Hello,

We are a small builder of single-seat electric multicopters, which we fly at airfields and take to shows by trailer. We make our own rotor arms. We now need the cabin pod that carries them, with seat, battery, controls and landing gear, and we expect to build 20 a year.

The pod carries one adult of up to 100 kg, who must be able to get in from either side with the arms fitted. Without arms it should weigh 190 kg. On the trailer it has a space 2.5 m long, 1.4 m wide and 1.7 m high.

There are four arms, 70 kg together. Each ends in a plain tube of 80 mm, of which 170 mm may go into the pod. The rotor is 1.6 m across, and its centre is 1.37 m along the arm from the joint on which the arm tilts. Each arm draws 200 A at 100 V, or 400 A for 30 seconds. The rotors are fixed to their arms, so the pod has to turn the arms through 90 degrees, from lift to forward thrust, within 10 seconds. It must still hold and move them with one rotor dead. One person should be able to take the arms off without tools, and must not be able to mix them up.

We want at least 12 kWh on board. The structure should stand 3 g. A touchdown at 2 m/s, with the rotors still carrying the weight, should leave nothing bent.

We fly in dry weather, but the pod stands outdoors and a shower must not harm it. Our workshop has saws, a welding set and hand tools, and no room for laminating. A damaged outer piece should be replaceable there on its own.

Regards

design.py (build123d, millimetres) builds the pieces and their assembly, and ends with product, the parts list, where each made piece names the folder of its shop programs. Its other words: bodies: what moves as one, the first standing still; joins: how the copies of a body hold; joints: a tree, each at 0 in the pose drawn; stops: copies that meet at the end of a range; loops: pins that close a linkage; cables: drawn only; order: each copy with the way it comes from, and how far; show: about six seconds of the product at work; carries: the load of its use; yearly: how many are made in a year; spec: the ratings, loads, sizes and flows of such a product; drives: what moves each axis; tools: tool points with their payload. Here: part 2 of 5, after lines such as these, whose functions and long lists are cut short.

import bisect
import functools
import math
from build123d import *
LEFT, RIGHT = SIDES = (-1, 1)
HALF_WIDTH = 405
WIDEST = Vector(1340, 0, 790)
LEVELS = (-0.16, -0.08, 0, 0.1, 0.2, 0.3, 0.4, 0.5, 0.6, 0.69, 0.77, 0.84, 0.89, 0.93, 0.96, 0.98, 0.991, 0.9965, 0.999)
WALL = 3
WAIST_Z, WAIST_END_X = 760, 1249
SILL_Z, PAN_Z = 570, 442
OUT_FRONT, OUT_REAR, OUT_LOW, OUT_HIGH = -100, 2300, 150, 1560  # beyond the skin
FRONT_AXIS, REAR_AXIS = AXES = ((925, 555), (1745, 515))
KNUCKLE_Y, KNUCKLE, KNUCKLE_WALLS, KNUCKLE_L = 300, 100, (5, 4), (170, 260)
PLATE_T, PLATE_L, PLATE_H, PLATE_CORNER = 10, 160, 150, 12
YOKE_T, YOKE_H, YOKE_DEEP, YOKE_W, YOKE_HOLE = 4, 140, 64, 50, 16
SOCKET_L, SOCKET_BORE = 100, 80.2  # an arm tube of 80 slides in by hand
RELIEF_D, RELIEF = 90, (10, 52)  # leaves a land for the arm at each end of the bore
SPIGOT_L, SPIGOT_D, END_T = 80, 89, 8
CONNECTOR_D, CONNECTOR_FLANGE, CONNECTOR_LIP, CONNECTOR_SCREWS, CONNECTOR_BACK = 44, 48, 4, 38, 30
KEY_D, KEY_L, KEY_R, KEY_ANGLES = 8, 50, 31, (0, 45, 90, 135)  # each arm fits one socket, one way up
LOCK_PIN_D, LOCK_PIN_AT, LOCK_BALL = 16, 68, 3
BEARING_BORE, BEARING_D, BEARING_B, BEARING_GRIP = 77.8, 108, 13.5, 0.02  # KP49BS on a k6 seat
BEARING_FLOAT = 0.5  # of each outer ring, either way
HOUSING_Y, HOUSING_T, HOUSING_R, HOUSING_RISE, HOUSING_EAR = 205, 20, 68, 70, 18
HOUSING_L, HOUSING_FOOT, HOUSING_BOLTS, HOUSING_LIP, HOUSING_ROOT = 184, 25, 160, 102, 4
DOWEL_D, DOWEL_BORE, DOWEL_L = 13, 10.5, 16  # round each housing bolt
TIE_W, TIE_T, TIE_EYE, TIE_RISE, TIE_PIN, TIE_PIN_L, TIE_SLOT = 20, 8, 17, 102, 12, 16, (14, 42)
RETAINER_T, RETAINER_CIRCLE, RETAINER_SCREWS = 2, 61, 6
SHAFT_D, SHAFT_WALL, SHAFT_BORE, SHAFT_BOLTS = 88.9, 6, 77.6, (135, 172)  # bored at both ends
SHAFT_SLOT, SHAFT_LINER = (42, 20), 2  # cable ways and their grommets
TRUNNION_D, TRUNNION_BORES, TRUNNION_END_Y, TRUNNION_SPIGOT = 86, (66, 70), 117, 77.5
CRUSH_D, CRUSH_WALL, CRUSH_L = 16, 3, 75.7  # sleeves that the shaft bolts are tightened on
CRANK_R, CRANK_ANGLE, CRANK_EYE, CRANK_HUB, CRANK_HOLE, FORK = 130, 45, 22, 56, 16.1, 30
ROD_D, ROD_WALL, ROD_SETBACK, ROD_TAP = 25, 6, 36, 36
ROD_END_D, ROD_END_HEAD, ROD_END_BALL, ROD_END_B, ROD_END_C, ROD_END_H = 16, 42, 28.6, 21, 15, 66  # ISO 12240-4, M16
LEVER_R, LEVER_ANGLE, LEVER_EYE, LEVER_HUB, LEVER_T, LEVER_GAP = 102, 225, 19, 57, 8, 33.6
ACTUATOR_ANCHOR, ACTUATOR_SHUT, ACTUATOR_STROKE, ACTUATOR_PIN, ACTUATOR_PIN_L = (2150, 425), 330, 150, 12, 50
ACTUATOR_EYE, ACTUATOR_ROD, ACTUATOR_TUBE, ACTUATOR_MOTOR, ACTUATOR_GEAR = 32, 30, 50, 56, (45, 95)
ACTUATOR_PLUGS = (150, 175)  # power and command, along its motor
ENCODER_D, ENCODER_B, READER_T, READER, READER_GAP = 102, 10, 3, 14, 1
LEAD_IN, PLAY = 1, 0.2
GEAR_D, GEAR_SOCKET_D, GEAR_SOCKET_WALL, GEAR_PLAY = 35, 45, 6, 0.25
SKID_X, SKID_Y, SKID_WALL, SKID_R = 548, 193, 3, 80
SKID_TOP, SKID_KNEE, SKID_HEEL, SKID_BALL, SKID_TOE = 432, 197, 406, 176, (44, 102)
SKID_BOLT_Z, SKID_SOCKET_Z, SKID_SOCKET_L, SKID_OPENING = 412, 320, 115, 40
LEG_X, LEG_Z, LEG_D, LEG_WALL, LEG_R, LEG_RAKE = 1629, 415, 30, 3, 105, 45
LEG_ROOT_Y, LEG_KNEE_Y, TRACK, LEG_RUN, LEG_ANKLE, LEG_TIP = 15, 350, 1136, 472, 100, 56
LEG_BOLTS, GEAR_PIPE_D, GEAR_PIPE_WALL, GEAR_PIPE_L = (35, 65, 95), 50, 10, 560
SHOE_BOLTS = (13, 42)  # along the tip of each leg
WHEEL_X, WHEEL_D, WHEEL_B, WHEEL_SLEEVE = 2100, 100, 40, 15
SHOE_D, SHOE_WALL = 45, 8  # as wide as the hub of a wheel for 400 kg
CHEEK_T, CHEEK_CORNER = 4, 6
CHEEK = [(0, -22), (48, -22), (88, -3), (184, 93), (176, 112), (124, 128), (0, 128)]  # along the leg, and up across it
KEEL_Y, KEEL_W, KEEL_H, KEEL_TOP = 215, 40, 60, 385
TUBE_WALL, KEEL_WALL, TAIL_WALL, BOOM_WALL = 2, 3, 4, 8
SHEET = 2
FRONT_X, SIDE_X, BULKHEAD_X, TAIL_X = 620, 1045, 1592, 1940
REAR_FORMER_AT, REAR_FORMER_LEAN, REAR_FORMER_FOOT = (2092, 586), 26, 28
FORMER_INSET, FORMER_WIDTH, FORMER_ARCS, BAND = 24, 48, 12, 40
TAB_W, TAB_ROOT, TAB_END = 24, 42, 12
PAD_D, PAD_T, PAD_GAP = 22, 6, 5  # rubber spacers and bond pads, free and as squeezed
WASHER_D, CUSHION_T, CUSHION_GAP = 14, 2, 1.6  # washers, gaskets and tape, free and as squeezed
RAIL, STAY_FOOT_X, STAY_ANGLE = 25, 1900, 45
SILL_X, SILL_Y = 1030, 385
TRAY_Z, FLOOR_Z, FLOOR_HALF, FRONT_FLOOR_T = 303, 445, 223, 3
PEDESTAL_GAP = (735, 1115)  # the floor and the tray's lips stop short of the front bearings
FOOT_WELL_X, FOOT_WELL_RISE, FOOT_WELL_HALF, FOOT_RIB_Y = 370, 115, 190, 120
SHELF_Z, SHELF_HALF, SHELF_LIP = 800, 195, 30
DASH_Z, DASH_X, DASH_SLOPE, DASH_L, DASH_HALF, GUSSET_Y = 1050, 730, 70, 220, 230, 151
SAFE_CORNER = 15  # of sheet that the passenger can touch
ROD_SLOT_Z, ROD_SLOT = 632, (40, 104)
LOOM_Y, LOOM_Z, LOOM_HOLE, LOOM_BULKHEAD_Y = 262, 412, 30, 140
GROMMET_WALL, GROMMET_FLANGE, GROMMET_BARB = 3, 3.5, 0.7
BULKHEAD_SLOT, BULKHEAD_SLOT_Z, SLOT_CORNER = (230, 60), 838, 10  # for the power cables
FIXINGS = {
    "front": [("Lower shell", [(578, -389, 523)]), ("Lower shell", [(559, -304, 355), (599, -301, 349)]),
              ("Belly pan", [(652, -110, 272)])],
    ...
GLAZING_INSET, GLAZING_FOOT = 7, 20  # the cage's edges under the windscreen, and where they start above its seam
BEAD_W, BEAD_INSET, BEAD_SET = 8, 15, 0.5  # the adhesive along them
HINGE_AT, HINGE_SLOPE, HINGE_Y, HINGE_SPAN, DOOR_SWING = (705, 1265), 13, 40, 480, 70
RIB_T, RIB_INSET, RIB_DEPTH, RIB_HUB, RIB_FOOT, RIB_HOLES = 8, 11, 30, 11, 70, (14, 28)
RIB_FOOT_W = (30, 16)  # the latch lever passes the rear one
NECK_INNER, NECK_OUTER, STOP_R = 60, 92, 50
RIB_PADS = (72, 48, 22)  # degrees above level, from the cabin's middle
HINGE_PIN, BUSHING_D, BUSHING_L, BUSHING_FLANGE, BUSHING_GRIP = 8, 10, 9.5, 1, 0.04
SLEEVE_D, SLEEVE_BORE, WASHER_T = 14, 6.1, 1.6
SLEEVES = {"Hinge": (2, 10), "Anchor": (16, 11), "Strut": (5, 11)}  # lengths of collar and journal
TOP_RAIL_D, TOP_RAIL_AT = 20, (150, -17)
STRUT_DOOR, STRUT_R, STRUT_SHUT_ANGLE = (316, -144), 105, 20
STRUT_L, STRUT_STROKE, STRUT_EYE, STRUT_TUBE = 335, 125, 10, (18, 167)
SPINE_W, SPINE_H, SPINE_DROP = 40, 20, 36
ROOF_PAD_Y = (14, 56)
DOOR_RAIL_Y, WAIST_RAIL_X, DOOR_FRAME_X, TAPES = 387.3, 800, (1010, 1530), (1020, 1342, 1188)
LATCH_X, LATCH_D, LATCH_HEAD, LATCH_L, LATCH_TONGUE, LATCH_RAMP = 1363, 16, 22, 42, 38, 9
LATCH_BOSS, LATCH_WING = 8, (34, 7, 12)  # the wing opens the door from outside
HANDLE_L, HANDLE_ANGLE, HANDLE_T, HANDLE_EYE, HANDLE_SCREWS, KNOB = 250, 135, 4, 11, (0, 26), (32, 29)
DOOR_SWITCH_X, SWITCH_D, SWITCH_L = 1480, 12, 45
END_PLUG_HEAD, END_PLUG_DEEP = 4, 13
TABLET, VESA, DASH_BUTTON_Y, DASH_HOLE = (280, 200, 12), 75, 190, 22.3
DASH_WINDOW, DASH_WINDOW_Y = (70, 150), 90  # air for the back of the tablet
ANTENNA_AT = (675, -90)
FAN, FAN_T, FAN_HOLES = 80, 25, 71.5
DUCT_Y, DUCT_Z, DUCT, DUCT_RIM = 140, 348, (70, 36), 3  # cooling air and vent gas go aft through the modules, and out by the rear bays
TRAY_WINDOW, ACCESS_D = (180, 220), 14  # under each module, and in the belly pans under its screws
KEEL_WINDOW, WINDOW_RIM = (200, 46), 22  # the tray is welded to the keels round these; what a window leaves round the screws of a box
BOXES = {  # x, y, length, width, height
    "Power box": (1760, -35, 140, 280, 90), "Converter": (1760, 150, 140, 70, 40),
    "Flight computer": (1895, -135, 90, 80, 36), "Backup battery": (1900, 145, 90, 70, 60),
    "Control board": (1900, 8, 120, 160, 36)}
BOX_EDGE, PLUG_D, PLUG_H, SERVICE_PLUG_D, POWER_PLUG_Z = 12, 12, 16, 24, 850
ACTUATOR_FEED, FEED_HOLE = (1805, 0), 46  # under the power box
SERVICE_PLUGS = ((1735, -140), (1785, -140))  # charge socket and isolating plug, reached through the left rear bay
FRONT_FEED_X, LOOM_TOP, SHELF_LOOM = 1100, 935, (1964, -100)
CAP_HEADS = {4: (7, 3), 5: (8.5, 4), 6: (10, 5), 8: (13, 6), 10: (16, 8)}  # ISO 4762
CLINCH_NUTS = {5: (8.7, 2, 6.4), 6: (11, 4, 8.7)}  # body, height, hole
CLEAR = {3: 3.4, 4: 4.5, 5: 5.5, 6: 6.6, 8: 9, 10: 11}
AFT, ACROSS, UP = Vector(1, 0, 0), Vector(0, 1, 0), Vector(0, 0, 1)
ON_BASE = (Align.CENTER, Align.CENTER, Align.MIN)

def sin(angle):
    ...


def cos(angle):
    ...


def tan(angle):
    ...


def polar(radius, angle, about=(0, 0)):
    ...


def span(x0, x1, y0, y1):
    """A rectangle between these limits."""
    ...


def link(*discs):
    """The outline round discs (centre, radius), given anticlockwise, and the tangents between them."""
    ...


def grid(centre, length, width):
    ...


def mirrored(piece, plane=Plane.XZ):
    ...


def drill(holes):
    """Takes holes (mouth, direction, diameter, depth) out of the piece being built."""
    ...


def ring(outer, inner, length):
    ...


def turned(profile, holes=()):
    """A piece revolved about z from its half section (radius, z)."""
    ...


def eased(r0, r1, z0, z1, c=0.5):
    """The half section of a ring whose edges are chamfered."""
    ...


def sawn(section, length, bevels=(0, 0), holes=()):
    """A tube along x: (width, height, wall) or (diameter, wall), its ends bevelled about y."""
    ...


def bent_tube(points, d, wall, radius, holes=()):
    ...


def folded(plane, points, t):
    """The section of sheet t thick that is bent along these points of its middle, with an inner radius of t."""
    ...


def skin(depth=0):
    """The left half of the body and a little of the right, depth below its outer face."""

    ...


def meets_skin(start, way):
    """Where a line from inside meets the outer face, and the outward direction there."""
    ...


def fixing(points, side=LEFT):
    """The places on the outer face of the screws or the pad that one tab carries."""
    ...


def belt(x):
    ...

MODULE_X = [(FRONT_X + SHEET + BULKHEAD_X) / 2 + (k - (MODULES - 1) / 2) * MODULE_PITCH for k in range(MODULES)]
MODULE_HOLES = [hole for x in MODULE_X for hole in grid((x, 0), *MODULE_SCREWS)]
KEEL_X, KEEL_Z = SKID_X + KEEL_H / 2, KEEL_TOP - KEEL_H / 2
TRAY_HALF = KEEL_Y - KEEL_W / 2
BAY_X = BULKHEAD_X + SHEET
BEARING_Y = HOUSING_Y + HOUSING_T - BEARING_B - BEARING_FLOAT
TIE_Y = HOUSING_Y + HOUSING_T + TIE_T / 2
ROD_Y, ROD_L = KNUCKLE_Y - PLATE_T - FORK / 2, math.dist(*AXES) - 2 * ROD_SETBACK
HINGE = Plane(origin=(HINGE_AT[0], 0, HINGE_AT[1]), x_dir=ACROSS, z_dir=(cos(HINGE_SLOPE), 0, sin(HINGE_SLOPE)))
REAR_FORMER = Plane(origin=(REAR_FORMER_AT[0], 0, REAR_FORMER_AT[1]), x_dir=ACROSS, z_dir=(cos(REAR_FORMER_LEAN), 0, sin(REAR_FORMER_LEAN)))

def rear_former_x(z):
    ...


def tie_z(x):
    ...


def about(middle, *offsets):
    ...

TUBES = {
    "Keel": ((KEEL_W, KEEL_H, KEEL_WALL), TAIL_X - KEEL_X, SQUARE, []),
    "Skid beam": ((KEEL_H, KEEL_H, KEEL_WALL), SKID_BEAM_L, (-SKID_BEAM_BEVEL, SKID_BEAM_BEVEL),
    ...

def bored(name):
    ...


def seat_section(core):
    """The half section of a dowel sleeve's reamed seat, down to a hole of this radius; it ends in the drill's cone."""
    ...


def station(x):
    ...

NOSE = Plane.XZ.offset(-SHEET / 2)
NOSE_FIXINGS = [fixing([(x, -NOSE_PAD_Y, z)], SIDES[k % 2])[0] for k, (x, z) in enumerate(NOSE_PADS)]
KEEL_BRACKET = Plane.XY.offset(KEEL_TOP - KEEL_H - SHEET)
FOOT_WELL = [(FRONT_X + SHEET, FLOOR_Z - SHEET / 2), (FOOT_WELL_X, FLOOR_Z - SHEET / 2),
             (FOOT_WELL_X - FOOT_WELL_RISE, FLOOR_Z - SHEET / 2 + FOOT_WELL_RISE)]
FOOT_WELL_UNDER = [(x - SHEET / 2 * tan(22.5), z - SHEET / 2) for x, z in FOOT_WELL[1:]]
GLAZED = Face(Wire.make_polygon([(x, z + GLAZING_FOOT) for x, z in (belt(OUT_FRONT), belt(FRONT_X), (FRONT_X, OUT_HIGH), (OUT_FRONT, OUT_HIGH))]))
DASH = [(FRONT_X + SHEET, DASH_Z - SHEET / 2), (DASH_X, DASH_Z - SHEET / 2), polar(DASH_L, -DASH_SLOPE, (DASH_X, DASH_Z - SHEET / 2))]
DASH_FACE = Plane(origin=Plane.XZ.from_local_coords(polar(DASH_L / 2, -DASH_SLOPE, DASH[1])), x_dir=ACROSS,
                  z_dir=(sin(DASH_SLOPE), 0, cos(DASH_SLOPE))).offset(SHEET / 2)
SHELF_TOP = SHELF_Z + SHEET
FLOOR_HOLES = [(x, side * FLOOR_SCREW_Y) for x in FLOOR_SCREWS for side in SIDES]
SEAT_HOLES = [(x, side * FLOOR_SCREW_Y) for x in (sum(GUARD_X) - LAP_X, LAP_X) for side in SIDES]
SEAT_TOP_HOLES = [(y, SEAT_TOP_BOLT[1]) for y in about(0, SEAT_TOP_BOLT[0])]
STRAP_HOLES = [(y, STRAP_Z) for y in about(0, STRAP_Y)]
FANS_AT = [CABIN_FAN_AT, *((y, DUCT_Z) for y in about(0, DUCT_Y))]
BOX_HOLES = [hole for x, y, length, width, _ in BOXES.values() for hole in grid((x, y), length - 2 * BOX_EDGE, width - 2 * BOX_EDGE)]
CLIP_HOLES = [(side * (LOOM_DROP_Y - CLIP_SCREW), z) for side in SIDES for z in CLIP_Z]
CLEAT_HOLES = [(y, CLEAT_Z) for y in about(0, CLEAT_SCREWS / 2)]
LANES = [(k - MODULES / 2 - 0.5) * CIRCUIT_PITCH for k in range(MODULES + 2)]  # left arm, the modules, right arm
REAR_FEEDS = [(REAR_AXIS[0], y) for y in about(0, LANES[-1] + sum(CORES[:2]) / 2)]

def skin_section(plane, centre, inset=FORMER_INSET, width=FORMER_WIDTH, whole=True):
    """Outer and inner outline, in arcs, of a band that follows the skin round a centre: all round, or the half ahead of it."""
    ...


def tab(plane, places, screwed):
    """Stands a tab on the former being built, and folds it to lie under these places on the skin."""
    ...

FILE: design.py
def former(plane, outline, group, sides=SIDES, keels=True):
    with BuildPart() as part:
        extrude(outline, amount=SHEET, dir=UP)
        for panel_name, points in FIXINGS[group]:
            for side in sides:
                tab(plane, fixing(points, side), panel_name)
        if keels:
            with BuildSketch():
                with Locations((-KEEL_Y, KEEL_Z), (KEEL_Y, KEEL_Z)):
                    Rectangle(KEEL_W + PLAY, KEEL_H + PLAY)
            extrude(amount=SHEET, mode=Mode.SUBTRACT)
    return part.part


def make_front_former():
    """A ring round the legs, closed under the floor, with a bar for the dash."""
    outer, inner = skin_section(station(FRONT_X), (0, WIDEST.Z))
    glazing = skin_section(station(FRONT_X), (0, WIDEST.Z), GLAZING_INSET)[0]
    with BuildSketch() as windows:
        add(inner)
        add([span(-HALF_WIDTH, HALF_WIDTH, 0, FLOOR_Z - SHEET), span(-HALF_WIDTH, HALF_WIDTH, DASH_Z - BAND, DASH_Z)], mode=Mode.SUBTRACT)
    rounded = [Face(window.outer_wire().offset_2d(-BAND).offset_2d(BAND)) for window in windows.faces()]
    with BuildSketch() as outline:
        add(glazing)
        add(span(-HALF_WIDTH, HALF_WIDTH, 0, belt(FRONT_X)[1] + GLAZING_FOOT), mode=Mode.SUBTRACT)
        add(outer)
        add(rounded, mode=Mode.SUBTRACT)
        with Locations((-LOOM_Y, LOOM_Z), (LOOM_Y, LOOM_Z)):
            Circle(LOOM_HOLE / 2, mode=Mode.SUBTRACT)
        with Locations(FANS_AT[1:]):
            SlotOverall(*DUCT, mode=Mode.SUBTRACT)  # air comes here from the open front bays
    return former(station(FRONT_X), outline.face(), "front")


@functools.cache
def make_left_side_former():
    outer, inner = skin_section(station(SIDE_X), (0, WIDEST.Z))
    with BuildSketch() as outline:
        add(inner)
        add([span(-HALF_WIDTH, HALF_WIDTH, 0, KEEL_TOP), span(-HALF_WIDTH, LOOM_HOLE * 0.8 - LOOM_Y, 0, LOOM_Z + LOOM_HOLE)], mode=Mode.SUBTRACT)
        room = outline.face()
        add(outer, mode=Mode.REPLACE)
        add(room, mode=Mode.SUBTRACT)
        add(span(-HALF_WIDTH, -TRAY_HALF - SHEET, 0, SILL_Z - RAIL), mode=Mode.INTERSECT)
        with Locations((-LOOM_Y, LOOM_Z)):
            Circle(LOOM_HOLE / 2, mode=Mode.SUBTRACT)
    return former(station(SIDE_X), outline.face(), "side", [LEFT])


def make_right_side_former():
    return mirrored(make_left_side_former(), Plane.YZ)


@functools.cache
def make_left_keel_bracket():
    screws = fixing(FIXINGS["keel"][0][1])
    outline = span(screws[0].origin.X - TAB_W, screws[1].origin.X + TAB_W, -KEEL_Y - KEEL_W - TAB_END, -TRAY_HALF - SHEET)
    return former(KEEL_BRACKET, outline, "keel", [LEFT], keels=False)


def make_right_keel_bracket():
    return mirrored(make_left_keel_bracket())


def make_bulkhead():
    """The wall between the cabin and the equipment bay."""
    with BuildSketch() as outline:
        add(skin_section(station(BULKHEAD_X), (0, WIDEST.Z))[0])
        add(span(-SILL_Y - SHEET, SILL_Y + SHEET, SILL_Z - BAND, SILL_Z + 2 * SHEET))  # lugs for the sills
        with Locations((-ROD_Y, ROD_SLOT_Z), (ROD_Y, ROD_SLOT_Z)):
            RectangleRounded(*ROD_SLOT, 5, mode=Mode.SUBTRACT)
        with Locations([(y, tie_z(BAY_X)) for y in about(0, TIE_Y)]):
            RectangleRounded(*TIE_SLOT, 3, mode=Mode.SUBTRACT)
        with Locations((0, BULKHEAD_SLOT_Z)):
            RectangleRounded(*BULKHEAD_SLOT, SLOT_CORNER, mode=Mode.SUBTRACT)
        with Locations(CLIP_HOLES + CLEAT_HOLES):
            Circle(CLINCH_NUTS[5][2] / 2, mode=Mode.SUBTRACT)
        with Locations((-LOOM_BULKHEAD_Y, LOOM_TOP), (LOOM_BULKHEAD_Y, LOOM_TOP)):
            Circle(LOOM_HOLE / 2, mode=Mode.SUBTRACT)
        with Locations(STRAP_HOLES):
            Circle(CLEAR[10] / 2, mode=Mode.SUBTRACT)
        with Locations(SEAT_TOP_HOLES):
            Circle(CLINCH_NUTS[6][2] / 2, mode=Mode.SUBTRACT)
        with Locations(FANS_AT):
            with GridLocations(FAN_HOLES, FAN_HOLES, 2, 2):
                Circle(CLEAR[4] / 2, mode=Mode.SUBTRACT)
            with GridLocations(0, 10, 1, 7):
                SlotOverall(FAN - 22, 6, mode=Mode.SUBTRACT)  # finger guard
    return former(station(BULKHEAD_X), outline.face(), "bulkhead")


def make_rear_former():
    """An arch that leans with the tail, with a bar behind the shelf and another across its feet."""
    shelf = (SHELF_Z - REAR_FORMER_AT[1]) / cos(REAR_FORMER_LEAN)
    outer, inner = skin_section(REAR_FORMER, (0, 2 * shelf))
    with BuildSketch() as windows:
        add(inner)
        add([span(-HALF_WIDTH, HALF_WIDTH, -HALF_WIDTH, BAND / 2), span(-HALF_WIDTH, HALF_WIDTH, shelf - BAND / 2, shelf + BAND / 2)], mode=Mode.SUBTRACT)
    with BuildSketch() as outline:
        add(outer)
        add(windows.sketch, mode=Mode.SUBTRACT)
        add(span(-HALF_WIDTH, HALF_WIDTH, -HALF_WIDTH, -REAR_FORMER_FOOT), mode=Mode.SUBTRACT)
    return former(REAR_FORMER, outline.face(), "rear", keels=False)


def make_tail_former():
    with BuildSketch() as outline:
        add(skin_section(station(TAIL_X), (0, REAR_AXIS[1]))[0])
        add(span(-HALF_WIDTH, HALF_WIDTH, 0, KEEL_TOP), mode=Mode.INTERSECT)
        with Locations((0, KEEL_TOP)):
            Rectangle(KEEL_H + PLAY, 2 * KEEL_H + PLAY, mode=Mode.SUBTRACT)
        with Locations((-KEEL_Y, KEEL_Z), (KEEL_Y, KEEL_Z)):
            Circle(KEEL_W / 4, mode=Mode.SUBTRACT)  # drains each keel
    return former(station(TAIL_X), outline.face(), "tail", keels=False)


def make_nose_bow():
    """Runs behind the centre seam of the nose, and carries the foot well."""
    outer = skin_section(NOSE, (FRONT_X, WIDEST.Z), whole=False)[0]
    glazing, inner = skin_section(NOSE, (FRONT_X, WIDEST.Z), GLAZING_INSET, BAND, whole=False)
    under = [(BULKHEAD_X, FLOOR_Z - SHEET), *FOOT_WELL_UNDER]
    with BuildSketch() as room:
        add(inner)
        Polygon(*under, (0, under[-1][1]), (0, 0), (under[0][0], 0), align=None, mode=Mode.SUBTRACT)
    with BuildPart() as bow:
        with BuildSketch():
            add(glazing)
            add(GLAZED, mode=Mode.INTERSECT)
            add(outer)
            add(room.sketch, mode=Mode.SUBTRACT)
            with Locations((SKID_X, KEEL_Z)):
                Rectangle(KEEL_H + PLAY, KEEL_H + PLAY, mode=Mode.SUBTRACT)
            with Locations((FOOT_WELL_X + BAND, KEEL_TOP), (FOOT_WELL_X - 2 * FORMER_WIDTH, KEEL_TOP + BAND), (FOOT_WELL_X - 4 * FORMER_WIDTH, FLOOR_Z + BAND)):
                Circle(BAND - 5, mode=Mode.SUBTRACT)
        extrude(amount=SHEET)
        for place in NOSE_FIXINGS:
            tab(NOSE, [place], False)
    return bow.part


@functools.cache
def make_left_glazing_bead():
    """Bonds one half of the windscreen all along the nose bow and the front former."""
    along_bow = NOSE * skin_section(NOSE, (FRONT_X, WIDEST.Z), BEAD_INSET, BEAD_W, whole=False)[0]
    along_former = station(FRONT_X) * skin_section(station(FRONT_X), (0, WIDEST.Z), BEAD_INSET, BEAD_W)[0]
    glass = skin(WALL - BEAD_SET)
    with BuildPart() as bead:
        extrude(Plane.XZ.offset(SHEET / 2) * GLAZED, amount=HALF_WIDTH, dir=-ACROSS)
        extrude(Plane.XZ.offset(SHEET / 2 + BEAD_W) * span(OUT_FRONT, FRONT_X - BEAD_W, 0, 2 * OUT_HIGH), amount=HALF_WIDTH, dir=-ACROSS, mode=Mode.SUBTRACT)
        extrude(along_bow, amount=SHEET + BEAD_W, dir=-ACROSS, mode=Mode.SUBTRACT)
        extrude(along_former, amount=BEAD_W, dir=-AFT, mode=Mode.SUBTRACT)
        add(glass, mode=Mode.INTERSECT)
    return bead.part


def make_right_glazing_bead():
    return mirrored(make_left_glazing_bead())


# Welded cage: folded sheet

def upright_holes(centres, d, z):
    return [(Vector(x, y, z), UP, d, SHEET) for x, y in centres]


def make_battery_tray():
    """A hat section between the keels, whose lips carry the floor."""
    wall, lip, bottom = TRAY_HALF - SHEET / 2, FLOOR_Z - 1.5 * SHEET, TRAY_Z + SHEET / 2
    section = [(-FLOOR_HALF, lip), (-wall, lip), (-wall, bottom), (wall, bottom), (wall, lip), (FLOOR_HALF, lip)]
    with BuildPart() as tray:
        extrude(folded(station(FRONT_X + SHEET), section, SHEET), amount=BULKHEAD_X - FRONT_X - SHEET, dir=AFT)
        extrude(Plane.XZ * span(*PEDESTAL_GAP, lip - 2 * SHEET, FLOOR_Z), amount=HALF_WIDTH, both=True, mode=Mode.SUBTRACT)
        with BuildSketch(Plane.XY.offset(TRAY_Z)):
            with Locations([(x, 0) for x in MODULE_X]):
                RectangleRounded(*TRAY_WINDOW, BAND)
        extrude(amount=SHEET, mode=Mode.SUBTRACT)
        with BuildSketch(Plane.XZ):
            with Locations([(x, KEEL_Z) for x in MODULE_X]):
                SlotOverall(*KEEL_WINDOW)
        extrude(amount=HALF_WIDTH, both=True, mode=Mode.SUBTRACT)
        drill(upright_holes(SEAT_HOLES, CLEAR[10], lip - SHEET / 2))
        drill(upright_holes(MODULE_HOLES, CLEAR[6], TRAY_Z) + upright_holes(FLOOR_HOLES, CLINCH_NUTS[6][2], lip - SHEET / 2))
    return tray.part


def make_foot_well():
    with BuildPart() as well:
        extrude(folded(Plane.XZ, FOOT_WELL, SHEET), amount=FOOT_WELL_HALF, both=True)
    return well.part


def make_foot_rib():
    """Stands on the skid beam, under each foot."""
    corner, toe = FOOT_WELL_UNDER
    with BuildPart() as rib:
        with BuildSketch():
            Polygon((FRONT_X, KEEL_TOP), (FRONT_X, corner[1]), corner, toe, polar(BAND / 3, 225, toe), polar(BAND, 247.5, corner), (SKID_X - KEEL_H, KEEL_TOP), align=None)
        extrude(amount=SHEET / 2, both=True)
    return rib.part


def make_shelf():
    top, side = SHELF_Z + SHEET / 2, SHELF_HALF - SHEET / 2
    section = [(-side, top - SHELF_LIP), (-side, top), (side, top), (side, top - SHELF_LIP)]
    with BuildPart() as shelf:
        extrude(folded(station(BAY_X), section, SHEET), amount=rear_former_x(SHELF_TOP) - BAY_X, dir=AFT)
        with BuildSketch(Plane.XY.offset(SHELF_Z)):
            for x, y, length, width, _ in [box for name, box in BOXES.items() if name != "Power box"]:
                with Locations((x, y)):
                    RectangleRounded(length - 2 * WINDOW_RIM, width - WINDOW_RIM, SLOT_CORNER)
        extrude(amount=SHEET, mode=Mode.SUBTRACT)
        drill(upright_holes(BOX_HOLES, CLEAR[5], SHELF_Z))
        drill(upright_holes([ACTUATOR_FEED, *SERVICE_PLUGS, SHELF_LOOM], LOOM_HOLE, SHELF_Z) + upright_holes(REAR_FEEDS, FEED_HOLE, SHELF_Z))
    return shelf.part


def make_dash():
    with BuildPart() as dash:
        extrude(folded(Plane.XZ, DASH, SHEET), amount=DASH_HALF, both=True)
        fillet(dash.edges().filter_by(Axis(DASH_FACE.origin, DASH_FACE.z_dir)).group_by(Axis.Z)[0], SAFE_CORNER)
        with BuildSketch(DASH_FACE):
            with GridLocations(VESA, VESA, 2, 2):
                Circle(CLEAR[4] / 2)
            with GridLocations(2 * DASH_BUTTON_Y, 0, 2, 1):
                Circle(DASH_HOLE / 2)
            Circle(LOOM_HOLE / 2)
            with GridLocations(2 * DASH_WINDOW_Y, 0, 2, 1):
                RectangleRounded(*DASH_WINDOW, SLOT_CORNER)
        extrude(amount=-SHEET, mode=Mode.SUBTRACT)
        drill(upright_holes([ANTENNA_AT], SWITCH_D + PLAY, DASH_Z - SHEET))
    return dash.part


def make_dash_gusset():
    start, corner = FRONT_X + SHEET, (DASH_X - SHEET / 2 * tan(DASH_SLOPE / 2), DASH_Z - SHEET)
    tip = polar(DASH_L - 10, -DASH_SLOPE, corner)
    with BuildPart() as gusset:
        with BuildSketch() as outline:
            Polygon((start, corner[1]), (start, DASH_Z - BAND), (tip[0] - BAND / 2, tip[1]), tip, corner, align=None)
            chamfer(outline.vertices().sort_by_distance(corner)[0], 3 * SHEET)
        extrude(amount=SHEET / 2, both=True)
    return gusset.part


# Tilt shafts

CRANK_PIN, LEVER_PIN = polar(CRANK_R, CRANK_ANGLE), polar(LEVER_R, LEVER_ANGLE)
RETAINER_HOLES = [polar(RETAINER_CIRCLE, 360 * k / RETAINER_SCREWS) for k in range(RETAINER_SCREWS)]
SHOULDER_Y = BEARING_Y + BEARING_B
SPACER_T = (FORK - ROD_END_B) / 2
SEAT_R = (BEARING_BORE + BEARING_GRIP) / 2
SEAT_DEEP, TIE_PIN_SEAT = BEARING_B + 2 * BEARING_FLOAT, TIE_PIN_L - TIE_T - PLAY
HOUSING_FEET = [Vector(x, -HOUSING_RISE, HOUSING_T / 2) for x in about(0, HOUSING_BOLTS / 2)]
SHAFT_SEAT_L = BEARING_Y - TRUNNION_END_Y + 2 * LEAD_IN
CONNECTOR_HOLES = grid((0, 0), CONNECTOR_SCREWS, CONNECTOR_SCREWS)

# Half sections (radius, z) of the turned pieces
TRUNNION = [(TRUNNION_BORES[0] / 2, TRUNNION_END_Y - SHOULDER_Y), (TRUNNION_SPIGOT / 2 - LEAD_IN, TRUNNION_END_Y - SHOULDER_Y),
            (TRUNNION_SPIGOT / 2, TRUNNION_END_Y - SHOULDER_Y + LEAD_IN), (TRUNNION_SPIGOT / 2, -BEARING_B - LEAD_IN),
            (SEAT_R, -BEARING_B), (SEAT_R, 0), (TRUNNION_D / 2, 0), (TRUNNION_D / 2, KNUCKLE_Y - SHOULDER_Y - LEAD_IN),
            (TRUNNION_D / 2 - LEAD_IN, KNUCKLE_Y - SHOULDER_Y), (TRUNNION_BORES[1] / 2, KNUCKLE_Y - SHOULDER_Y),
            (TRUNNION_BORES[1] / 2, BEARING_B), (TRUNNION_BORES[0] / 2, BEARING_B / 2)]
TRUNNION_HOLES = [(Vector(TRUNNION_SPIGOT / 2, 0, y - SHOULDER_Y), -AFT, CRUSH_D + 0.25, TRUNNION_SPIGOT) for y in SHAFT_BOLTS]
SOCKET = [(SOCKET_BORE / 2, -SPIGOT_L), (SPIGOT_D / 2 - LEAD_IN, -SPIGOT_L), (SPIGOT_D / 2, LEAD_IN - SPIGOT_L), (SPIGOT_D / 2, 0),
          (KNUCKLE / 2, 0), (KNUCKLE / 2, SOCKET_L - LEAD_IN), (KNUCKLE / 2 - LEAD_IN, SOCKET_L), (SOCKET_BORE / 2 + LEAD_IN, SOCKET_L),
          (SOCKET_BORE / 2, SOCKET_L - LEAD_IN), (SOCKET_BORE / 2, RELIEF[1]), (RELIEF_D / 2, RELIEF[1]), (RELIEF_D / 2, RELIEF[0]), (SOCKET_BORE / 2, RELIEF[0])]
ROD_SPACER = [((ROD_END_D + 0.25) / 2, SPACER_T), (ROD_END_D / 2 + 2, SPACER_T), (ROD_END_D / 2 + 2, 0), ((ROD_END_D + 0.25) / 2, 0)]
SOCKET_PIN_HOLE = (Vector(KNUCKLE / 2, 0, LOCK_PIN_AT), -AFT, LOCK_PIN_D + 0.1, KNUCKLE)


def make_cross_tube():
    tube, r = sawn(*TUBES["Cross tube"]), SHAFT_BORE / 2
    with BuildPart() as part:
        add(tube)
        with BuildSketch():
            Polygon((0, 0), (SHAFT_SEAT_L, 0), (SHAFT_SEAT_L, r), (LEAD_IN / 2, r), (0, r + LEAD_IN / 2), align=None)
            mirror(about=Plane.YZ.offset(BEARING_Y))
        revolve(axis=Axis.X, mode=Mode.SUBTRACT)
        with BuildSketch():
            with Locations([(x, 0) for x in about(BEARING_Y, LANES[-1])]):
                SlotOverall(*SHAFT_SLOT)
        extrude(amount=SHAFT_D, mode=Mode.SUBTRACT)
    return part.part


def make_shaft_grommet():
    """Lines a slot of the cross tube, which runs along x."""
    outside, inside = SHAFT_D / 2, SHAFT_D / 2 - SHAFT_WALL
    layers = []
    for low, high, wider in ((inside - SHAFT_LINER, inside, GROMMET_BARB), (inside, outside, 0), (outside, outside + SHAFT_LINER, GROMMET_FLANGE)):
        with BuildPart() as layer:
            with BuildSketch():
                SlotOverall(*(size + 2 * wider for size in SHAFT_SLOT))
                SlotOverall(*(size - 2 * SHAFT_LINER for size in SHAFT_SLOT), mode=Mode.SUBTRACT)
            extrude(amount=SHAFT_D)
            Cylinder(high, SHAFT_D, rotation=(0, 90, 0), mode=Mode.INTERSECT)
            Cylinder(low, SHAFT_D, rotation=(0, 90, 0), mode=Mode.SUBTRACT)
        layers.append(layer.part)
    with BuildPart() as grommet:
        add(layers)
    return grommet.part


def make_trunnion():
    """Its seat takes the inner ring of a KP49BS, which the cross tube holds against the shoulder."""
    return turned(TRUNNION, TRUNNION_HOLES)


def make_crush_sleeve():
    return sawn(*TUBES["Crush sleeve"])


def make_bearing_housing():
    """The bearing aligns itself in it, so the welded pads need no facing. Its ear takes the tie strap."""
    with BuildPart() as housing:
        with BuildSketch() as outline:
            add(link(((0, 0), HOUSING_R), ((0, TIE_RISE), HOUSING_EAR)))
            add(span(-HOUSING_R, HOUSING_R, -HOUSING_RISE, 0))
            add(span(-HOUSING_L / 2, HOUSING_L / 2, -HOUSING_RISE, HOUSING_FOOT - HOUSING_RISE))
            fillet([outline.vertices().sort_by_distance((x, HOUSING_FOOT - HOUSING_RISE))[0] for x in about(0, HOUSING_R)], HOUSING_ROOT)
            Circle(HOUSING_LIP / 2, mode=Mode.SUBTRACT)
            with Locations(RETAINER_HOLES):
                Circle(5 / 2, mode=Mode.SUBTRACT)  # M5
            with Locations((0, TIE_RISE)):
                Circle(10 / 2, mode=Mode.SUBTRACT)  # M10
        extrude(amount=HOUSING_T)
        with BuildSketch(Plane.XY.offset(HOUSING_T)):
            Circle(BEARING_D / 2)  # H7
        extrude(amount=-SEAT_DEEP, mode=Mode.SUBTRACT)
        chamfer(housing.edges().filter_by(GeomType.CIRCLE).group_by(Axis.Z)[-1].filter_by(lambda e: abs(e.radius - BEARING_D / 2) < PLAY), LEAD_IN / 2)
        drill([(Vector(0, TIE_RISE, HOUSING_T), -UP, TIE_PIN, TIE_PIN_SEAT)])
        for foot in HOUSING_FEET:
            with BuildSketch(Plane(origin=foot, x_dir=AFT, z_dir=-UP)):
                Polygon((0, 0), (0, -HOUSING_FOOT), (CLEAR[10] / 2, -HOUSING_FOOT), *seat_section(CLEAR[10] / 2), align=None)
            revolve(axis=Axis(foot, ACROSS), mode=Mode.SUBTRACT)
    return housing.part


def make_dowel_sleeve():
    return turned(eased(DOWEL_BORE / 2, DOWEL_D / 2, -DOWEL_L / 2, DOWEL_L / 2, 0.4))


def make_bearing_retainer():
    with BuildPart() as retainer:
        with BuildSketch():
            Circle(HOUSING_R)
            Circle(HOUSING_LIP / 2, mode=Mode.SUBTRACT)
            with Locations(RETAINER_HOLES):
                Circle(CLEAR[5] / 2, mode=Mode.SUBTRACT)
        extrude(amount=RETAINER_T)
    return retainer.part


def crank(outline, bore, pin, pin_hole, t):
    with BuildPart() as part:
        with BuildSketch():
            add(outline)
            Circle((bore + PLAY) / 2, mode=Mode.SUBTRACT)
            with Locations(pin):
                Circle(pin_hole / 2, mode=Mode.SUBTRACT)
        extrude(amount=t / 2, both=True)
    return part.part


def make_knuckle_plate():
    """Carries the knuckle, and is the outer cheek of the crank."""
    corners = grid((0, 0), PLATE_L - 2 * PLATE_CORNER, PLATE_H - 2 * PLATE_CORNER)
    outline = link((corners[0], PLATE_CORNER), (corners[2], PLATE_CORNER), (CRANK_PIN, CRANK_EYE), (corners[1], PLATE_CORNER))
    return crank(outline, TRUNNION_D, CRANK_PIN, CRANK_HOLE, PLATE_T)


def make_crank_cheek():
    """Welded on its outboard side only, away from the bearing."""
    return crank(link(((0, 0), CRANK_HUB), (CRANK_PIN, CRANK_EYE)), TRUNNION_D, CRANK_PIN, CRANK_HOLE, PLATE_T)


def make_tilt_lever():
    return crank(link(((0, 0), LEVER_HUB), (LEVER_PIN, LEVER_EYE)), SHAFT_D, LEVER_PIN, ACTUATOR_PIN + PLAY, LEVER_T)


def make_front_knuckle():
    return sawn(*TUBES["Front knuckle"])


def make_rear_knuckle():
    return sawn(*TUBES["Rear knuckle"])


def make_yoke():
    """Braces a rear knuckle, and takes a tie-down hook."""
    half, deep = (YOKE_H - YOKE_T) / 2, YOKE_DEEP - YOKE_T / 2
    with BuildPart() as yoke:
        extrude(folded(Plane.YZ, [(-half, 0), (-half, deep), (half, deep), (half, 0)], YOKE_T), amount=YOKE_W / 2, both=True)
        drill([(UP * YOKE_DEEP, -UP, YOKE_HOLE, YOKE_T)])
    return yoke.part


def make_knuckle_end():
    """Closes a rear knuckle round its socket."""
    with BuildPart() as end:
        with BuildSketch():
            Rectangle(KNUCKLE, KNUCKLE)
            Circle((SPIGOT_D + 2 * PLAY) / 2, mode=Mode.SUBTRACT)
        extrude(amount=-END_T)
    return end.part


def make_arm_socket():
    """Welded all round to its knuckle. The arm goes in 170 deep, and its plug ends well short of the lock pin."""
    return turned(SOCKET, [SOCKET_PIN_HOLE])


def make_connector_plate():
    """Welded into the foot of a socket, turned to that socket's key angle."""
    with BuildPart() as plate:
        with BuildSketch():
            Circle((SOCKET_BORE - PLAY) / 2)
            Circle(CONNECTOR_D / 2 + PLAY, mode=Mode.SUBTRACT)
            with Locations(CONNECTOR_HOLES):
                Circle(4 / 2, mode=Mode.SUBTRACT)  # M4
            with Locations((KEY_R, 0)):
                Circle(KEY_D / 2, mode=Mode.SUBTRACT)
        extrude(amount=END_T)
    return plate.part


def make_key_pin():
    r, c = KEY_D / 2, KEY_D / 10
    return turned([(0, 0), (r - c, 0), (r, c), (r, KEY_L - c), (r - c, KEY_L), (0, KEY_L)])


def make_push_rod():
    """Tapped M16 at both ends. In hover it is pressed with 9.6 kN, a fifth of what buckles it."""
    bore, thread = ROD_D / 2 - ROD_WALL, ROD_END_D / 2
    return turned([(thread, 0), (ROD_D / 2, 0), (ROD_D / 2, ROD_L), (thread, ROD_L), (thread, ROD_L - ROD_TAP), (bore, ROD_L - ROD_TAP),
                   (bore, ROD_TAP), (thread, ROD_TAP)])


def make_tie_strap():
    """Holds the two shafts together against the push rod, outboard of the guards."""
    length = math.dist(*AXES)
    with BuildPart() as strap:
        with BuildSketch() as outline:
            Rectangle(length, TIE_W)
            with GridLocations(length, 0, 2, 1):
                Circle(TIE_EYE)
            fillet(outline.vertices().filter_by(lambda v: abs(abs(v.Y) - TIE_W / 2) < PLAY), 2 * TIE_W)
            with GridLocations(length, 0, 2, 1):
                Circle(TIE_PIN / 2, mode=Mode.SUBTRACT)
        extrude(amount=TIE_T / 2, both=True)
    return strap.part


def make_rod_spacer():
    return turned(ROD_SPACER)


def make_bearing_outer_ring():
    """With its aligning ring, balls and seals."""
    lip, inside = BEARING_D / 2 - 5, BEARING_BORE / 2 + 4.55
    return turned(eased(lip, BEARING_D / 2, 0, BEARING_B)[:6] + [(lip, BEARING_B - 1), (inside, BEARING_B - 1), (inside, 1), (lip, 1)])


def make_bearing_inner_ring():
    return turned(eased(BEARING_BORE / 2, BEARING_BORE / 2 + 4.5, 0, BEARING_B))


def make_rod_end_body():
    with BuildPart() as body:
        Cylinder(ROD_END_HEAD / 2, ROD_END_C, rotation=(90, 0, 0))
        fillet(body.edges().filter_by(GeomType.CIRCLE), 2)
        with Locations((0, 0, -ROD_END_H)):
            Cylinder(ROD_END_D / 2, ROD_END_H - ROD_END_HEAD / 2 + 3, align=ON_BASE)
        Sphere(ROD_END_BALL / 2 + 0.03, rotation=(90, 0, 0), mode=Mode.SUBTRACT)
    return body.part


def make_rod_end_ball():
    with BuildPart() as ball:
        Sphere(ROD_END_BALL / 2, rotation=(90, 0, 0))
        Box(ROD_END_HEAD, ROD_END_B, ROD_END_HEAD, mode=Mode.INTERSECT)
        Cylinder(ROD_END_D / 2 + 0.01, ROD_END_B, rotation=(90, 0, 0), mode=Mode.SUBTRACT)
    return ball.part


def make_actuator_housing():
    """Rear eye, gearbox, motor and tube; the ball screw, its brake and its servo drive are inside."""
    low, high = ACTUATOR_GEAR
    with BuildPart() as housing:
        with BuildSketch(Plane.XY.offset(low)):
            with Locations((-ACTUATOR_MOTOR / 2, 0)):
                SlotCenterToCenter(ACTUATOR_MOTOR, ACTUATOR_MOTOR + 4)
        extrude(amount=high - low)
        with Locations((-ACTUATOR_MOTOR, 0, high)):
            Cylinder(ACTUATOR_MOTOR / 2, 2 * ACTUATOR_MOTOR, align=ON_BASE)
        fillet(housing.edges().group_by(Axis.Z)[0] + housing.edges().group_by(Axis.Z)[-1], 2.5)
        with Locations((0, 0, high)):
            Cylinder(ACTUATOR_TUBE / 2, ACTUATOR_SHUT - ACTUATOR_ROD - high, align=ON_BASE)
            Cylinder(ACTUATOR_ROD / 2 + 0.1, ACTUATOR_SHUT, align=ON_BASE, mode=Mode.SUBTRACT)
        Box(ACTUATOR_EYE, ACTUATOR_EYE, low, align=ON_BASE)
        Cylinder(ACTUATOR_EYE / 2, ACTUATOR_EYE, rotation=(90, 0, 0))
        Cylinder((ACTUATOR_PIN + PLAY) / 2, ACTUATOR_EYE, rotation=(90, 0, 0), mode=Mode.SUBTRACT)
        with BuildSketch(Plane.YZ.offset(-ACTUATOR_MOTOR)):
            with Locations([(0, z) for z in ACTUATOR_PLUGS]):
                Circle(PLUG_D / 2)
        extrude(amount=-ACTUATOR_MOTOR / 2 - PLUG_H)
    return housing.part


def make_actuator_rod():
    """Drawn from its pin."""
    with BuildPart() as rod:
        with Locations((0, 0, ACTUATOR_GEAR[1] - ACTUATOR_SHUT)):
            Cylinder(ACTUATOR_ROD / 2, ACTUATOR_SHUT - ACTUATOR_GEAR[1] + ACTUATOR_ROD / 2, align=ON_BASE)
        chamfer(rod.edges().group_by(Axis.Z)[-1], 2)
        Cylinder((ACTUATOR_PIN + PLAY) / 2, ACTUATOR_EYE, rotation=(90, 0, 0), mode=Mode.SUBTRACT)
    return rod.part


def make_encoder_ring():
    return ring(ENCODER_D, SHAFT_D + 2 * PLAY, ENCODER_B)


def make_encoder_reader():
    """Screwed to two of a housing's holes, over the ring."""
    with BuildPart() as reader:
        with BuildSketch():
            with Locations((0, RETAINER_HOLES[1][1] + 3)):
                RectangleRounded(RETAINER_CIRCLE + 16, 20, 3)
            with Locations(RETAINER_HOLES[1:3]):
                Circle(CLEAR[5] / 2, mode=Mode.SUBTRACT)
        extrude(amount=READER_T)
        with Locations((0, ENCODER_D / 2 + READER_GAP + READER / 2)):
            Box(2 * READER, READER, READER_T + READER, align=ON_BASE)
    return reader.part

def make_arm_connector():
    """Panel receptacle, its flange on z = 0."""
    r, back = CONNECTOR_D / 2, -END_T - CONNECTOR_BACK
    with BuildPart() as connector:
        add(turned([(0, back), (r - 3, back), (r, back + 10), (r, 32), (r - 3, 32), (r - 3, 22), (0, 22)]))
        with BuildSketch():
            RectangleRounded(CONNECTOR_FLANGE, CONNECTOR_FLANGE, 5)
            with Locations(CONNECTOR_HOLES):
                Circle(CLEAR[4] / 2, mode=Mode.SUBTRACT)
        extrude(amount=CONNECTOR_LIP)
        drill([(Vector(x, 0, 22), -UP, 10, 14) for x in about(0, r / 2)] + [(Vector(0, r / 2, 22), -UP, 6, 14)])
    return connector.part


def make_lock_pin():
    """Ball lock pin, its shoulder on z = 0."""
    r, tip = LOCK_PIN_D / 2, -KNUCKLE - 14.5
    with BuildPart() as pin:
        add(turned([(0, tip), (r - 2.4, tip), (r, tip + 2.4), (r, 0), (r + 3, 0), (r + 3, 3), (r, 3), (r, 13), (0, 13)]))
        with Locations([(x, 0, -KNUCKLE - 2) for x in about(0, r - 2.2)]):
            Sphere(LOCK_BALL)
    return pin.part


def make_lock_pin_handle():
    with BuildPart() as handle:
        with BuildSketch(Plane.XY.offset(3)):
            SlotOverall(50, 23)
        extrude(amount=20)
        fillet(handle.edges().group_by(Axis.Z)[-1], 4)
        with Locations((0, 0, 23)):
            Cylinder(6, 5, align=ON_BASE)  # release button
        drill([(UP * 3, UP, LOCK_PIN_D, 10)])
    return handle.part


def make_socket_cap():
    r = SOCKET_BORE / 2
    return turned([(0, 5), (r - 2, 5), (r - 2, -18), (r - 1, -18), (r + 0.4, -14), (r + 0.4, -4), (r, -3), (r, 0),
                   (KNUCKLE / 2 + 1, 0), (KNUCKLE / 2 + 1, 5), (KNUCKLE / 2 - 2, 8), (0, 8)])


# Landing gear

SKID_SIDE = [(SKID_X, SKID_TOP), (SKID_X, SKID_KNEE), (SKID_HEEL, GEAR_D / 2), (SKID_BALL, GEAR_D / 2), SKID_TOE]
SKID = [Vector(x, -SKID_Y, z) for x, z in SKID_SIDE] + [Vector(x, SKID_Y, z) for x, z in SKID_SIDE[::-1]]
SKID_HOLES = [(Vector(SKID_X, side * (SKID_Y + GEAR_D / 2), SKID_BOLT_Z), ACROSS * -side, 8 + PLAY, GEAR_D) for side in SIDES]
RAKE, RAKE_UP = Vector(cos(LEG_RAKE), 0, -sin(LEG_RAKE)), Vector(sin(LEG_RAKE), 0, cos(LEG_RAKE))
ANKLE = Plane(origin=Vector(LEG_X, 0, LEG_Z) + RAKE * LEG_RUN, x_dir=RAKE, z_dir=-ACROSS)
AXLE = Vector(WHEEL_X, 0, WHEEL_D / 2)


def make_skid():
    return bent_tube(SKID, GEAR_D, SKID_WALL, SKID_R, SKID_HOLES)


def leg(side):
    """Corners, sizes and bolt holes of a rear leg, from the middle of the gear pipe. It is a spring, and its long root twists in the pipe."""
    corners = ((0, LEG_ROOT_Y), (0, LEG_KNEE_Y), (LEG_RUN - LEG_ANKLE, TRACK / 2), (LEG_RUN + LEG_TIP, TRACK / 2))
    holes = [(Vector(0, side * y, LEG_D / 2), -UP, 8 + PLAY, LEG_D) for y in LEG_BOLTS]
    holes += [(RAKE * (LEG_RUN + run) + ACROSS * (side * (TRACK + LEG_D) / 2), ACROSS * -side, 8 + PLAY, LEG_D) for run in SHOE_BOLTS]
    return [RAKE * run + ACROSS * (side * y) for run, y in corners], LEG_D, LEG_WALL, LEG_R, holes


def make_left_leg():
    return bent_tube(*leg(LEFT))


def make_right_leg():
    return bent_tube(*leg(RIGHT))


def make_wheel_shoe():
    return bored("Wheel shoe")


def make_wheel_cheek():
    with BuildPart() as cheek:
        with BuildSketch() as outline:
            Polygon(*CHEEK, align=None)
            fillet(outline.vertices(), CHEEK_CORNER)
            with Locations(ANKLE.to_local_coords(AXLE)):
                Circle(10 / 2 + PLAY, mode=Mode.SUBTRACT)
            with Locations([(run, 0) for run in SHOE_BOLTS]):
                Circle(8 / 2 + PLAY, mode=Mode.SUBTRACT)
        extrude(amount=CHEEK_T / 2, both=True)
    return cheek.part


def make_wheel_hood():
    """Closes the fairing between its cheeks."""
    end, top = CHEEK[-2]
    section = [(1.5 * SHEET, SHOE_D / 2), (1.5 * SHEET, top - 1.5 * SHEET), (end - 3 * CHEEK_CORNER - BAND / 2, top - 1.5 * SHEET)]
    with BuildPart() as hood:
        extrude(folded(Plane.XY, section, SHEET), amount=SHOE_D / 2, both=True)
    return hood.part


def make_wheel():
    with BuildPart() as wheel:
        Cylinder(WHEEL_D / 2, WHEEL_B)
        fillet(wheel.edges().filter_by(GeomType.CIRCLE), WHEEL_B / 4)
        Cylinder(WHEEL_SLEEVE, SHOE_D - 1)
        Cylinder(WHEEL_SLEEVE / 2 + 0.05, SHOE_D, mode=Mode.SUBTRACT)
    return wheel.part


def make_wheel_sleeve():
    return turned(eased((10 + PLAY) / 2, WHEEL_SLEEVE / 2, -SHOE_D / 2, SHOE_D / 2))


# Doors

PIVOT = (HINGE_Y, 0)
HINGE_COLLAR = SLEEVES["Hinge"][0]
RIB_AT = [start + HINGE_COLLAR + BUSHING_FLANGE + RIB_T / 2 for start in (0, HINGE_SPAN)]
RIB_CENTRE = (0, -HALF_WIDTH)
RAIL_INSIDE = DOOR_RAIL_Y - RAIL / 2
STRUT_ANCHOR = polar(STRUT_R, math.degrees(math.atan2(STRUT_DOOR[1], STRUT_DOOR[0] - HINGE_Y)) - STRUT_SHUT_ANGLE, PIVOT)
DOOR_STOP = polar(STOP_R, DOOR_SWING - 90 + math.degrees(math.asin((RIB_HUB + CAP_HEADS[8][0] / 2) / STOP_R)), PIVOT)


def pad_on_edge(plane, start, way):
    """The place on the skin of a pad that the edge of a rib or bracket carries."""
    point, normal = meets_skin(plane.from_local_coords(start), plane.x_dir * way[0] + plane.y_dir * way[1])
    return Plane(origin=point, z_dir=normal)


def rib_pads(k, side=RIGHT):
    return [pad_on_edge(HINGE.offset(RIB_AT[k]), RIB_CENTRE, (side * cos(angle), sin(angle))) for angle in RIB_PADS]


def roof_pads(k):
    return [pad_on_edge(HINGE.offset(k * HINGE_SPAN - RIB_T / 2), (y, 0), (0, 1)) for y in about(0, *ROOF_PAD_Y)]


def land(place):
    """The flat, in a rib's or bracket's outline, under such a pad."""
    seat = HINGE.to_local_coords(place.offset(-WALL - PAD_GAP).origin)
    angle = math.degrees(math.atan2(place.z_dir.dot(HINGE.y_dir), place.z_dir.dot(HINGE.x_dir)))
    return span(-RIB_DEPTH / 2, 0, -TAB_W / 2, TAB_W / 2).moved(Location((seat.X, seat.Y), angle))


def door_rib(k):
    """Follows the glass down to the waist rail; its gooseneck swings round the edge of the roof strip."""
    plane = HINGE.offset(RIB_AT[k])
    outer, inner = skin_section(plane, RIB_CENTRE, RIB_INSET, RIB_DEPTH)
    waist = (WAIST_Z - plane.origin.Z) / cos(HINGE_SLOPE)
    lands = [land(place) for place in rib_pads(k)]
    middle = skin_section(plane, RIB_CENTRE, RIB_INSET + RIB_DEPTH / 2)[0].outer_wire()
    holes = [middle.position_at(step * RIB_HOLES[1] / middle.length) for step in range(int(middle.length / RIB_HOLES[1]))]
    holes = [p for p in holes if p.X > TOP_RAIL_AT[0] + RIB_DEPTH and p.Y > waist + RIB_FOOT and (k or (p - Vector(STRUT_DOOR)).length > 1.5 * RIB_DEPTH)]
    with BuildSketch() as neck:
        with Locations(PIVOT):
            Circle(NECK_OUTER)
        add(span(HINGE_Y - RIB_HUB, HALF_WIDTH, -NECK_OUTER, -RIB_HUB), mode=Mode.INTERSECT)
    with BuildPart() as rib:
        with BuildSketch():
            add(outer)
            add(inner, mode=Mode.SUBTRACT)
            add(span(HINGE_Y, HALF_WIDTH, waist - RAIL / 2, HALF_WIDTH), mode=Mode.INTERSECT)
            add([neck.face(), span(RAIL_INSIDE - RIB_FOOT_W[k], RAIL_INSIDE, waist - RAIL / 2, waist + RIB_FOOT), *lands])
            add(span(RAIL_INSIDE, HALF_WIDTH, waist - RAIL, waist + RAIL), mode=Mode.SUBTRACT)
            with Locations(PIVOT):
                Circle(NECK_INNER, mode=Mode.SUBTRACT)
                Circle(RIB_HUB)
                Rectangle(2 * RIB_HUB, NECK_INNER + RIB_HUB, align=(Align.CENTER, Align.MAX))
                Circle(BUSHING_D / 2, mode=Mode.SUBTRACT)
            with Locations(holes):
                Circle(RIB_HOLES[0] / 2, mode=Mode.SUBTRACT)
            if k == 0:
                with Locations(STRUT_DOOR):
                    Circle(RIB_DEPTH / 2)
                    Circle((6 + PLAY) / 2, mode=Mode.SUBTRACT)
        extrude(amount=RIB_T / 2, both=True)
    return rib.part


def make_front_rib():
    return door_rib(0)


def make_rear_rib():
    return door_rib(1)


def hinge_bracket(k):
    """Straddles the spine and carries both doors and their stops; the front one has an ear for each gas strut."""
    low = (SPINE_W / 2 + RIB_HUB, -SPINE_DROP)
    holes = [PIVOT, STRUT_ANCHOR] if k == 0 else [PIVOT]
    discs = [(low, RIB_HUB), (DOOR_STOP, RIB_HUB)]
    outline = link(*discs, *[((-x, y), r) for (x, y), r in discs[::-1]])
    ear = link((STRUT_ANCHOR, RIB_HUB), *discs[::-1])
    lands = [land(place) for place in roof_pads(k)]
    with BuildPart() as bracket:
        with BuildSketch():
            if k == 0:
                add(ear)
                mirror(about=Plane.YZ)
            add([outline, *lands])
            add(span(-(SPINE_W + PLAY) / 2, (SPINE_W + PLAY) / 2, -HALF_WIDTH, SPINE_H / 2 - SPINE_DROP), mode=Mode.SUBTRACT)
            with Locations([(side * x, y) for x, y in holes for side in SIDES]):
                Circle((6 + PLAY) / 2, mode=Mode.SUBTRACT)
            with Locations([(side * DOOR_STOP[0], DOOR_STOP[1]) for side in SIDES]):
                Circle((8 + PLAY) / 2, mode=Mode.SUBTRACT)
        extrude(amount=-RIB_T)
    return bracket.part


def make_front_hinge_bracket():
    return hinge_bracket(0)


def make_rear_hinge_bracket():
    return hinge_bracket(1)


def make_top_rail():
    return sawn(*TUBES["Top rail"])


def make_waist_rail():
    return sawn(*TUBES["Waist rail"])


def make_bottom_rail():
    return sawn(*TUBES["Bottom rail"])


def make_front_post():
    return sawn(*TUBES["Front post"])


def make_rear_post():
    return sawn(*TUBES["Rear post"])


def make_hinge_bushing():
    bore, r = HINGE_PIN / 2 + 0.03, (BUSHING_D + BUSHING_GRIP) / 2
    return turned([(bore, 0), (r + 2.5, 0), (r + 2.5, BUSHING_FLANGE), (r, BUSHING_FLANGE), (r, BUSHING_L - 0.8), (r - 0.4, BUSHING_L), (bore, BUSHING_L)])


def strut_end(d, length):
    """An eye on the origin, and the tube or rod that runs from it along x."""
    with BuildPart() as end:
        with BuildSketch():
            with Locations((7, 0)):
                SlotCenterToCenter(14, 16)
            Circle(HINGE_PIN / 2 + 0.05, mode=Mode.SUBTRACT)
        extrude(amount=STRUT_EYE / 2, both=True)
        with BuildSketch(Plane.YZ.offset(20)):
            Circle(d / 2)
        extrude(amount=length)
    return end.part


def make_gas_strut_tube():
    d, length = STRUT_TUBE
    with BuildPart() as tube:
        add(strut_end(d, length))
        drill([(AFT * (20 + length), -AFT, HINGE_PIN + PLAY, length - 6)])
    return tube.part


def make_gas_strut_rod():
    return strut_end(HINGE_PIN, STRUT_L - STRUT_STROKE - 48)


def sleeve_section(name):
    """A journal on a collar, which an M6 screw at 7 N m clamps to the bracket or rib."""
    (collar, journal), r = SLEEVES[name], HINGE_PIN / 2 - 0.02
    return [(SLEEVE_BORE / 2, collar + journal), (r, collar + journal), (r, collar), (SLEEVE_D / 2, collar), (SLEEVE_D / 2, 0), (SLEEVE_BORE / 2, 0)]


def make_hinge_sleeve():
    return turned(sleeve_section("Hinge"))


def make_anchor_sleeve():
    return turned(sleeve_section("Anchor"))


def make_strut_sleeve():
    return turned(sleeve_section("Strut"))


def make_end_plug():
    """For a tube of 25 x 25 x 2, whose end lies on z = 0."""
    inside = RAIL - 2 * TUBE_WALL + 0.08  # over its ribs
    with BuildPart() as plug:
        add(block(RAIL, RAIL, END_PLUG_HEAD, 1.5))
        with BuildSketch():
            RectangleRounded(inside, inside, TUBE_WALL)
            Rectangle(inside - 2 * TUBE_WALL, inside - 2 * TUBE_WALL, mode=Mode.SUBTRACT)
        extrude(amount=-END_PLUG_DEEP)
    return plug.part


def make_post_plug():
    """An end plug with an M6 nut moulded in."""
    with BuildPart() as plug:
        add(make_end_plug())
        Cylinder(6, END_PLUG_DEEP, align=(Align.CENTER, Align.CENTER, Align.MAX))
        drill([(UP * END_PLUG_HEAD, -UP, 6, END_PLUG_HEAD + END_PLUG_DEEP)])
    return plug.part


def make_latch_barrel():
    r = LATCH_D / 2
    return turned([(5.05, -LATCH_L), (r, -LATCH_L), (r, 0), (LATCH_HEAD / 2, 0), (LATCH_HEAD / 2, 1.5), (r, 3), (5.05, 3)])


def make_latch_spindle():
    with BuildPart() as spindle:
        with Locations((0, 0, -LATCH_L - PLAY)):
            Cylinder(5, LATCH_L + 2 * PLAY + 3, align=ON_BASE)
        with Locations((0, 0, 3 + PLAY)):
            add(block(*LATCH_WING, 3))
    return spindle.part


LATCH_Y = HALF_WIDTH * LEVELS[-1] + CUSHION_GAP
HANDLE_SEAT = -LATCH_L - PLAY - 4 - LATCH_BOSS
KNOB_AT = polar(HANDLE_L, HANDLE_ANGLE)
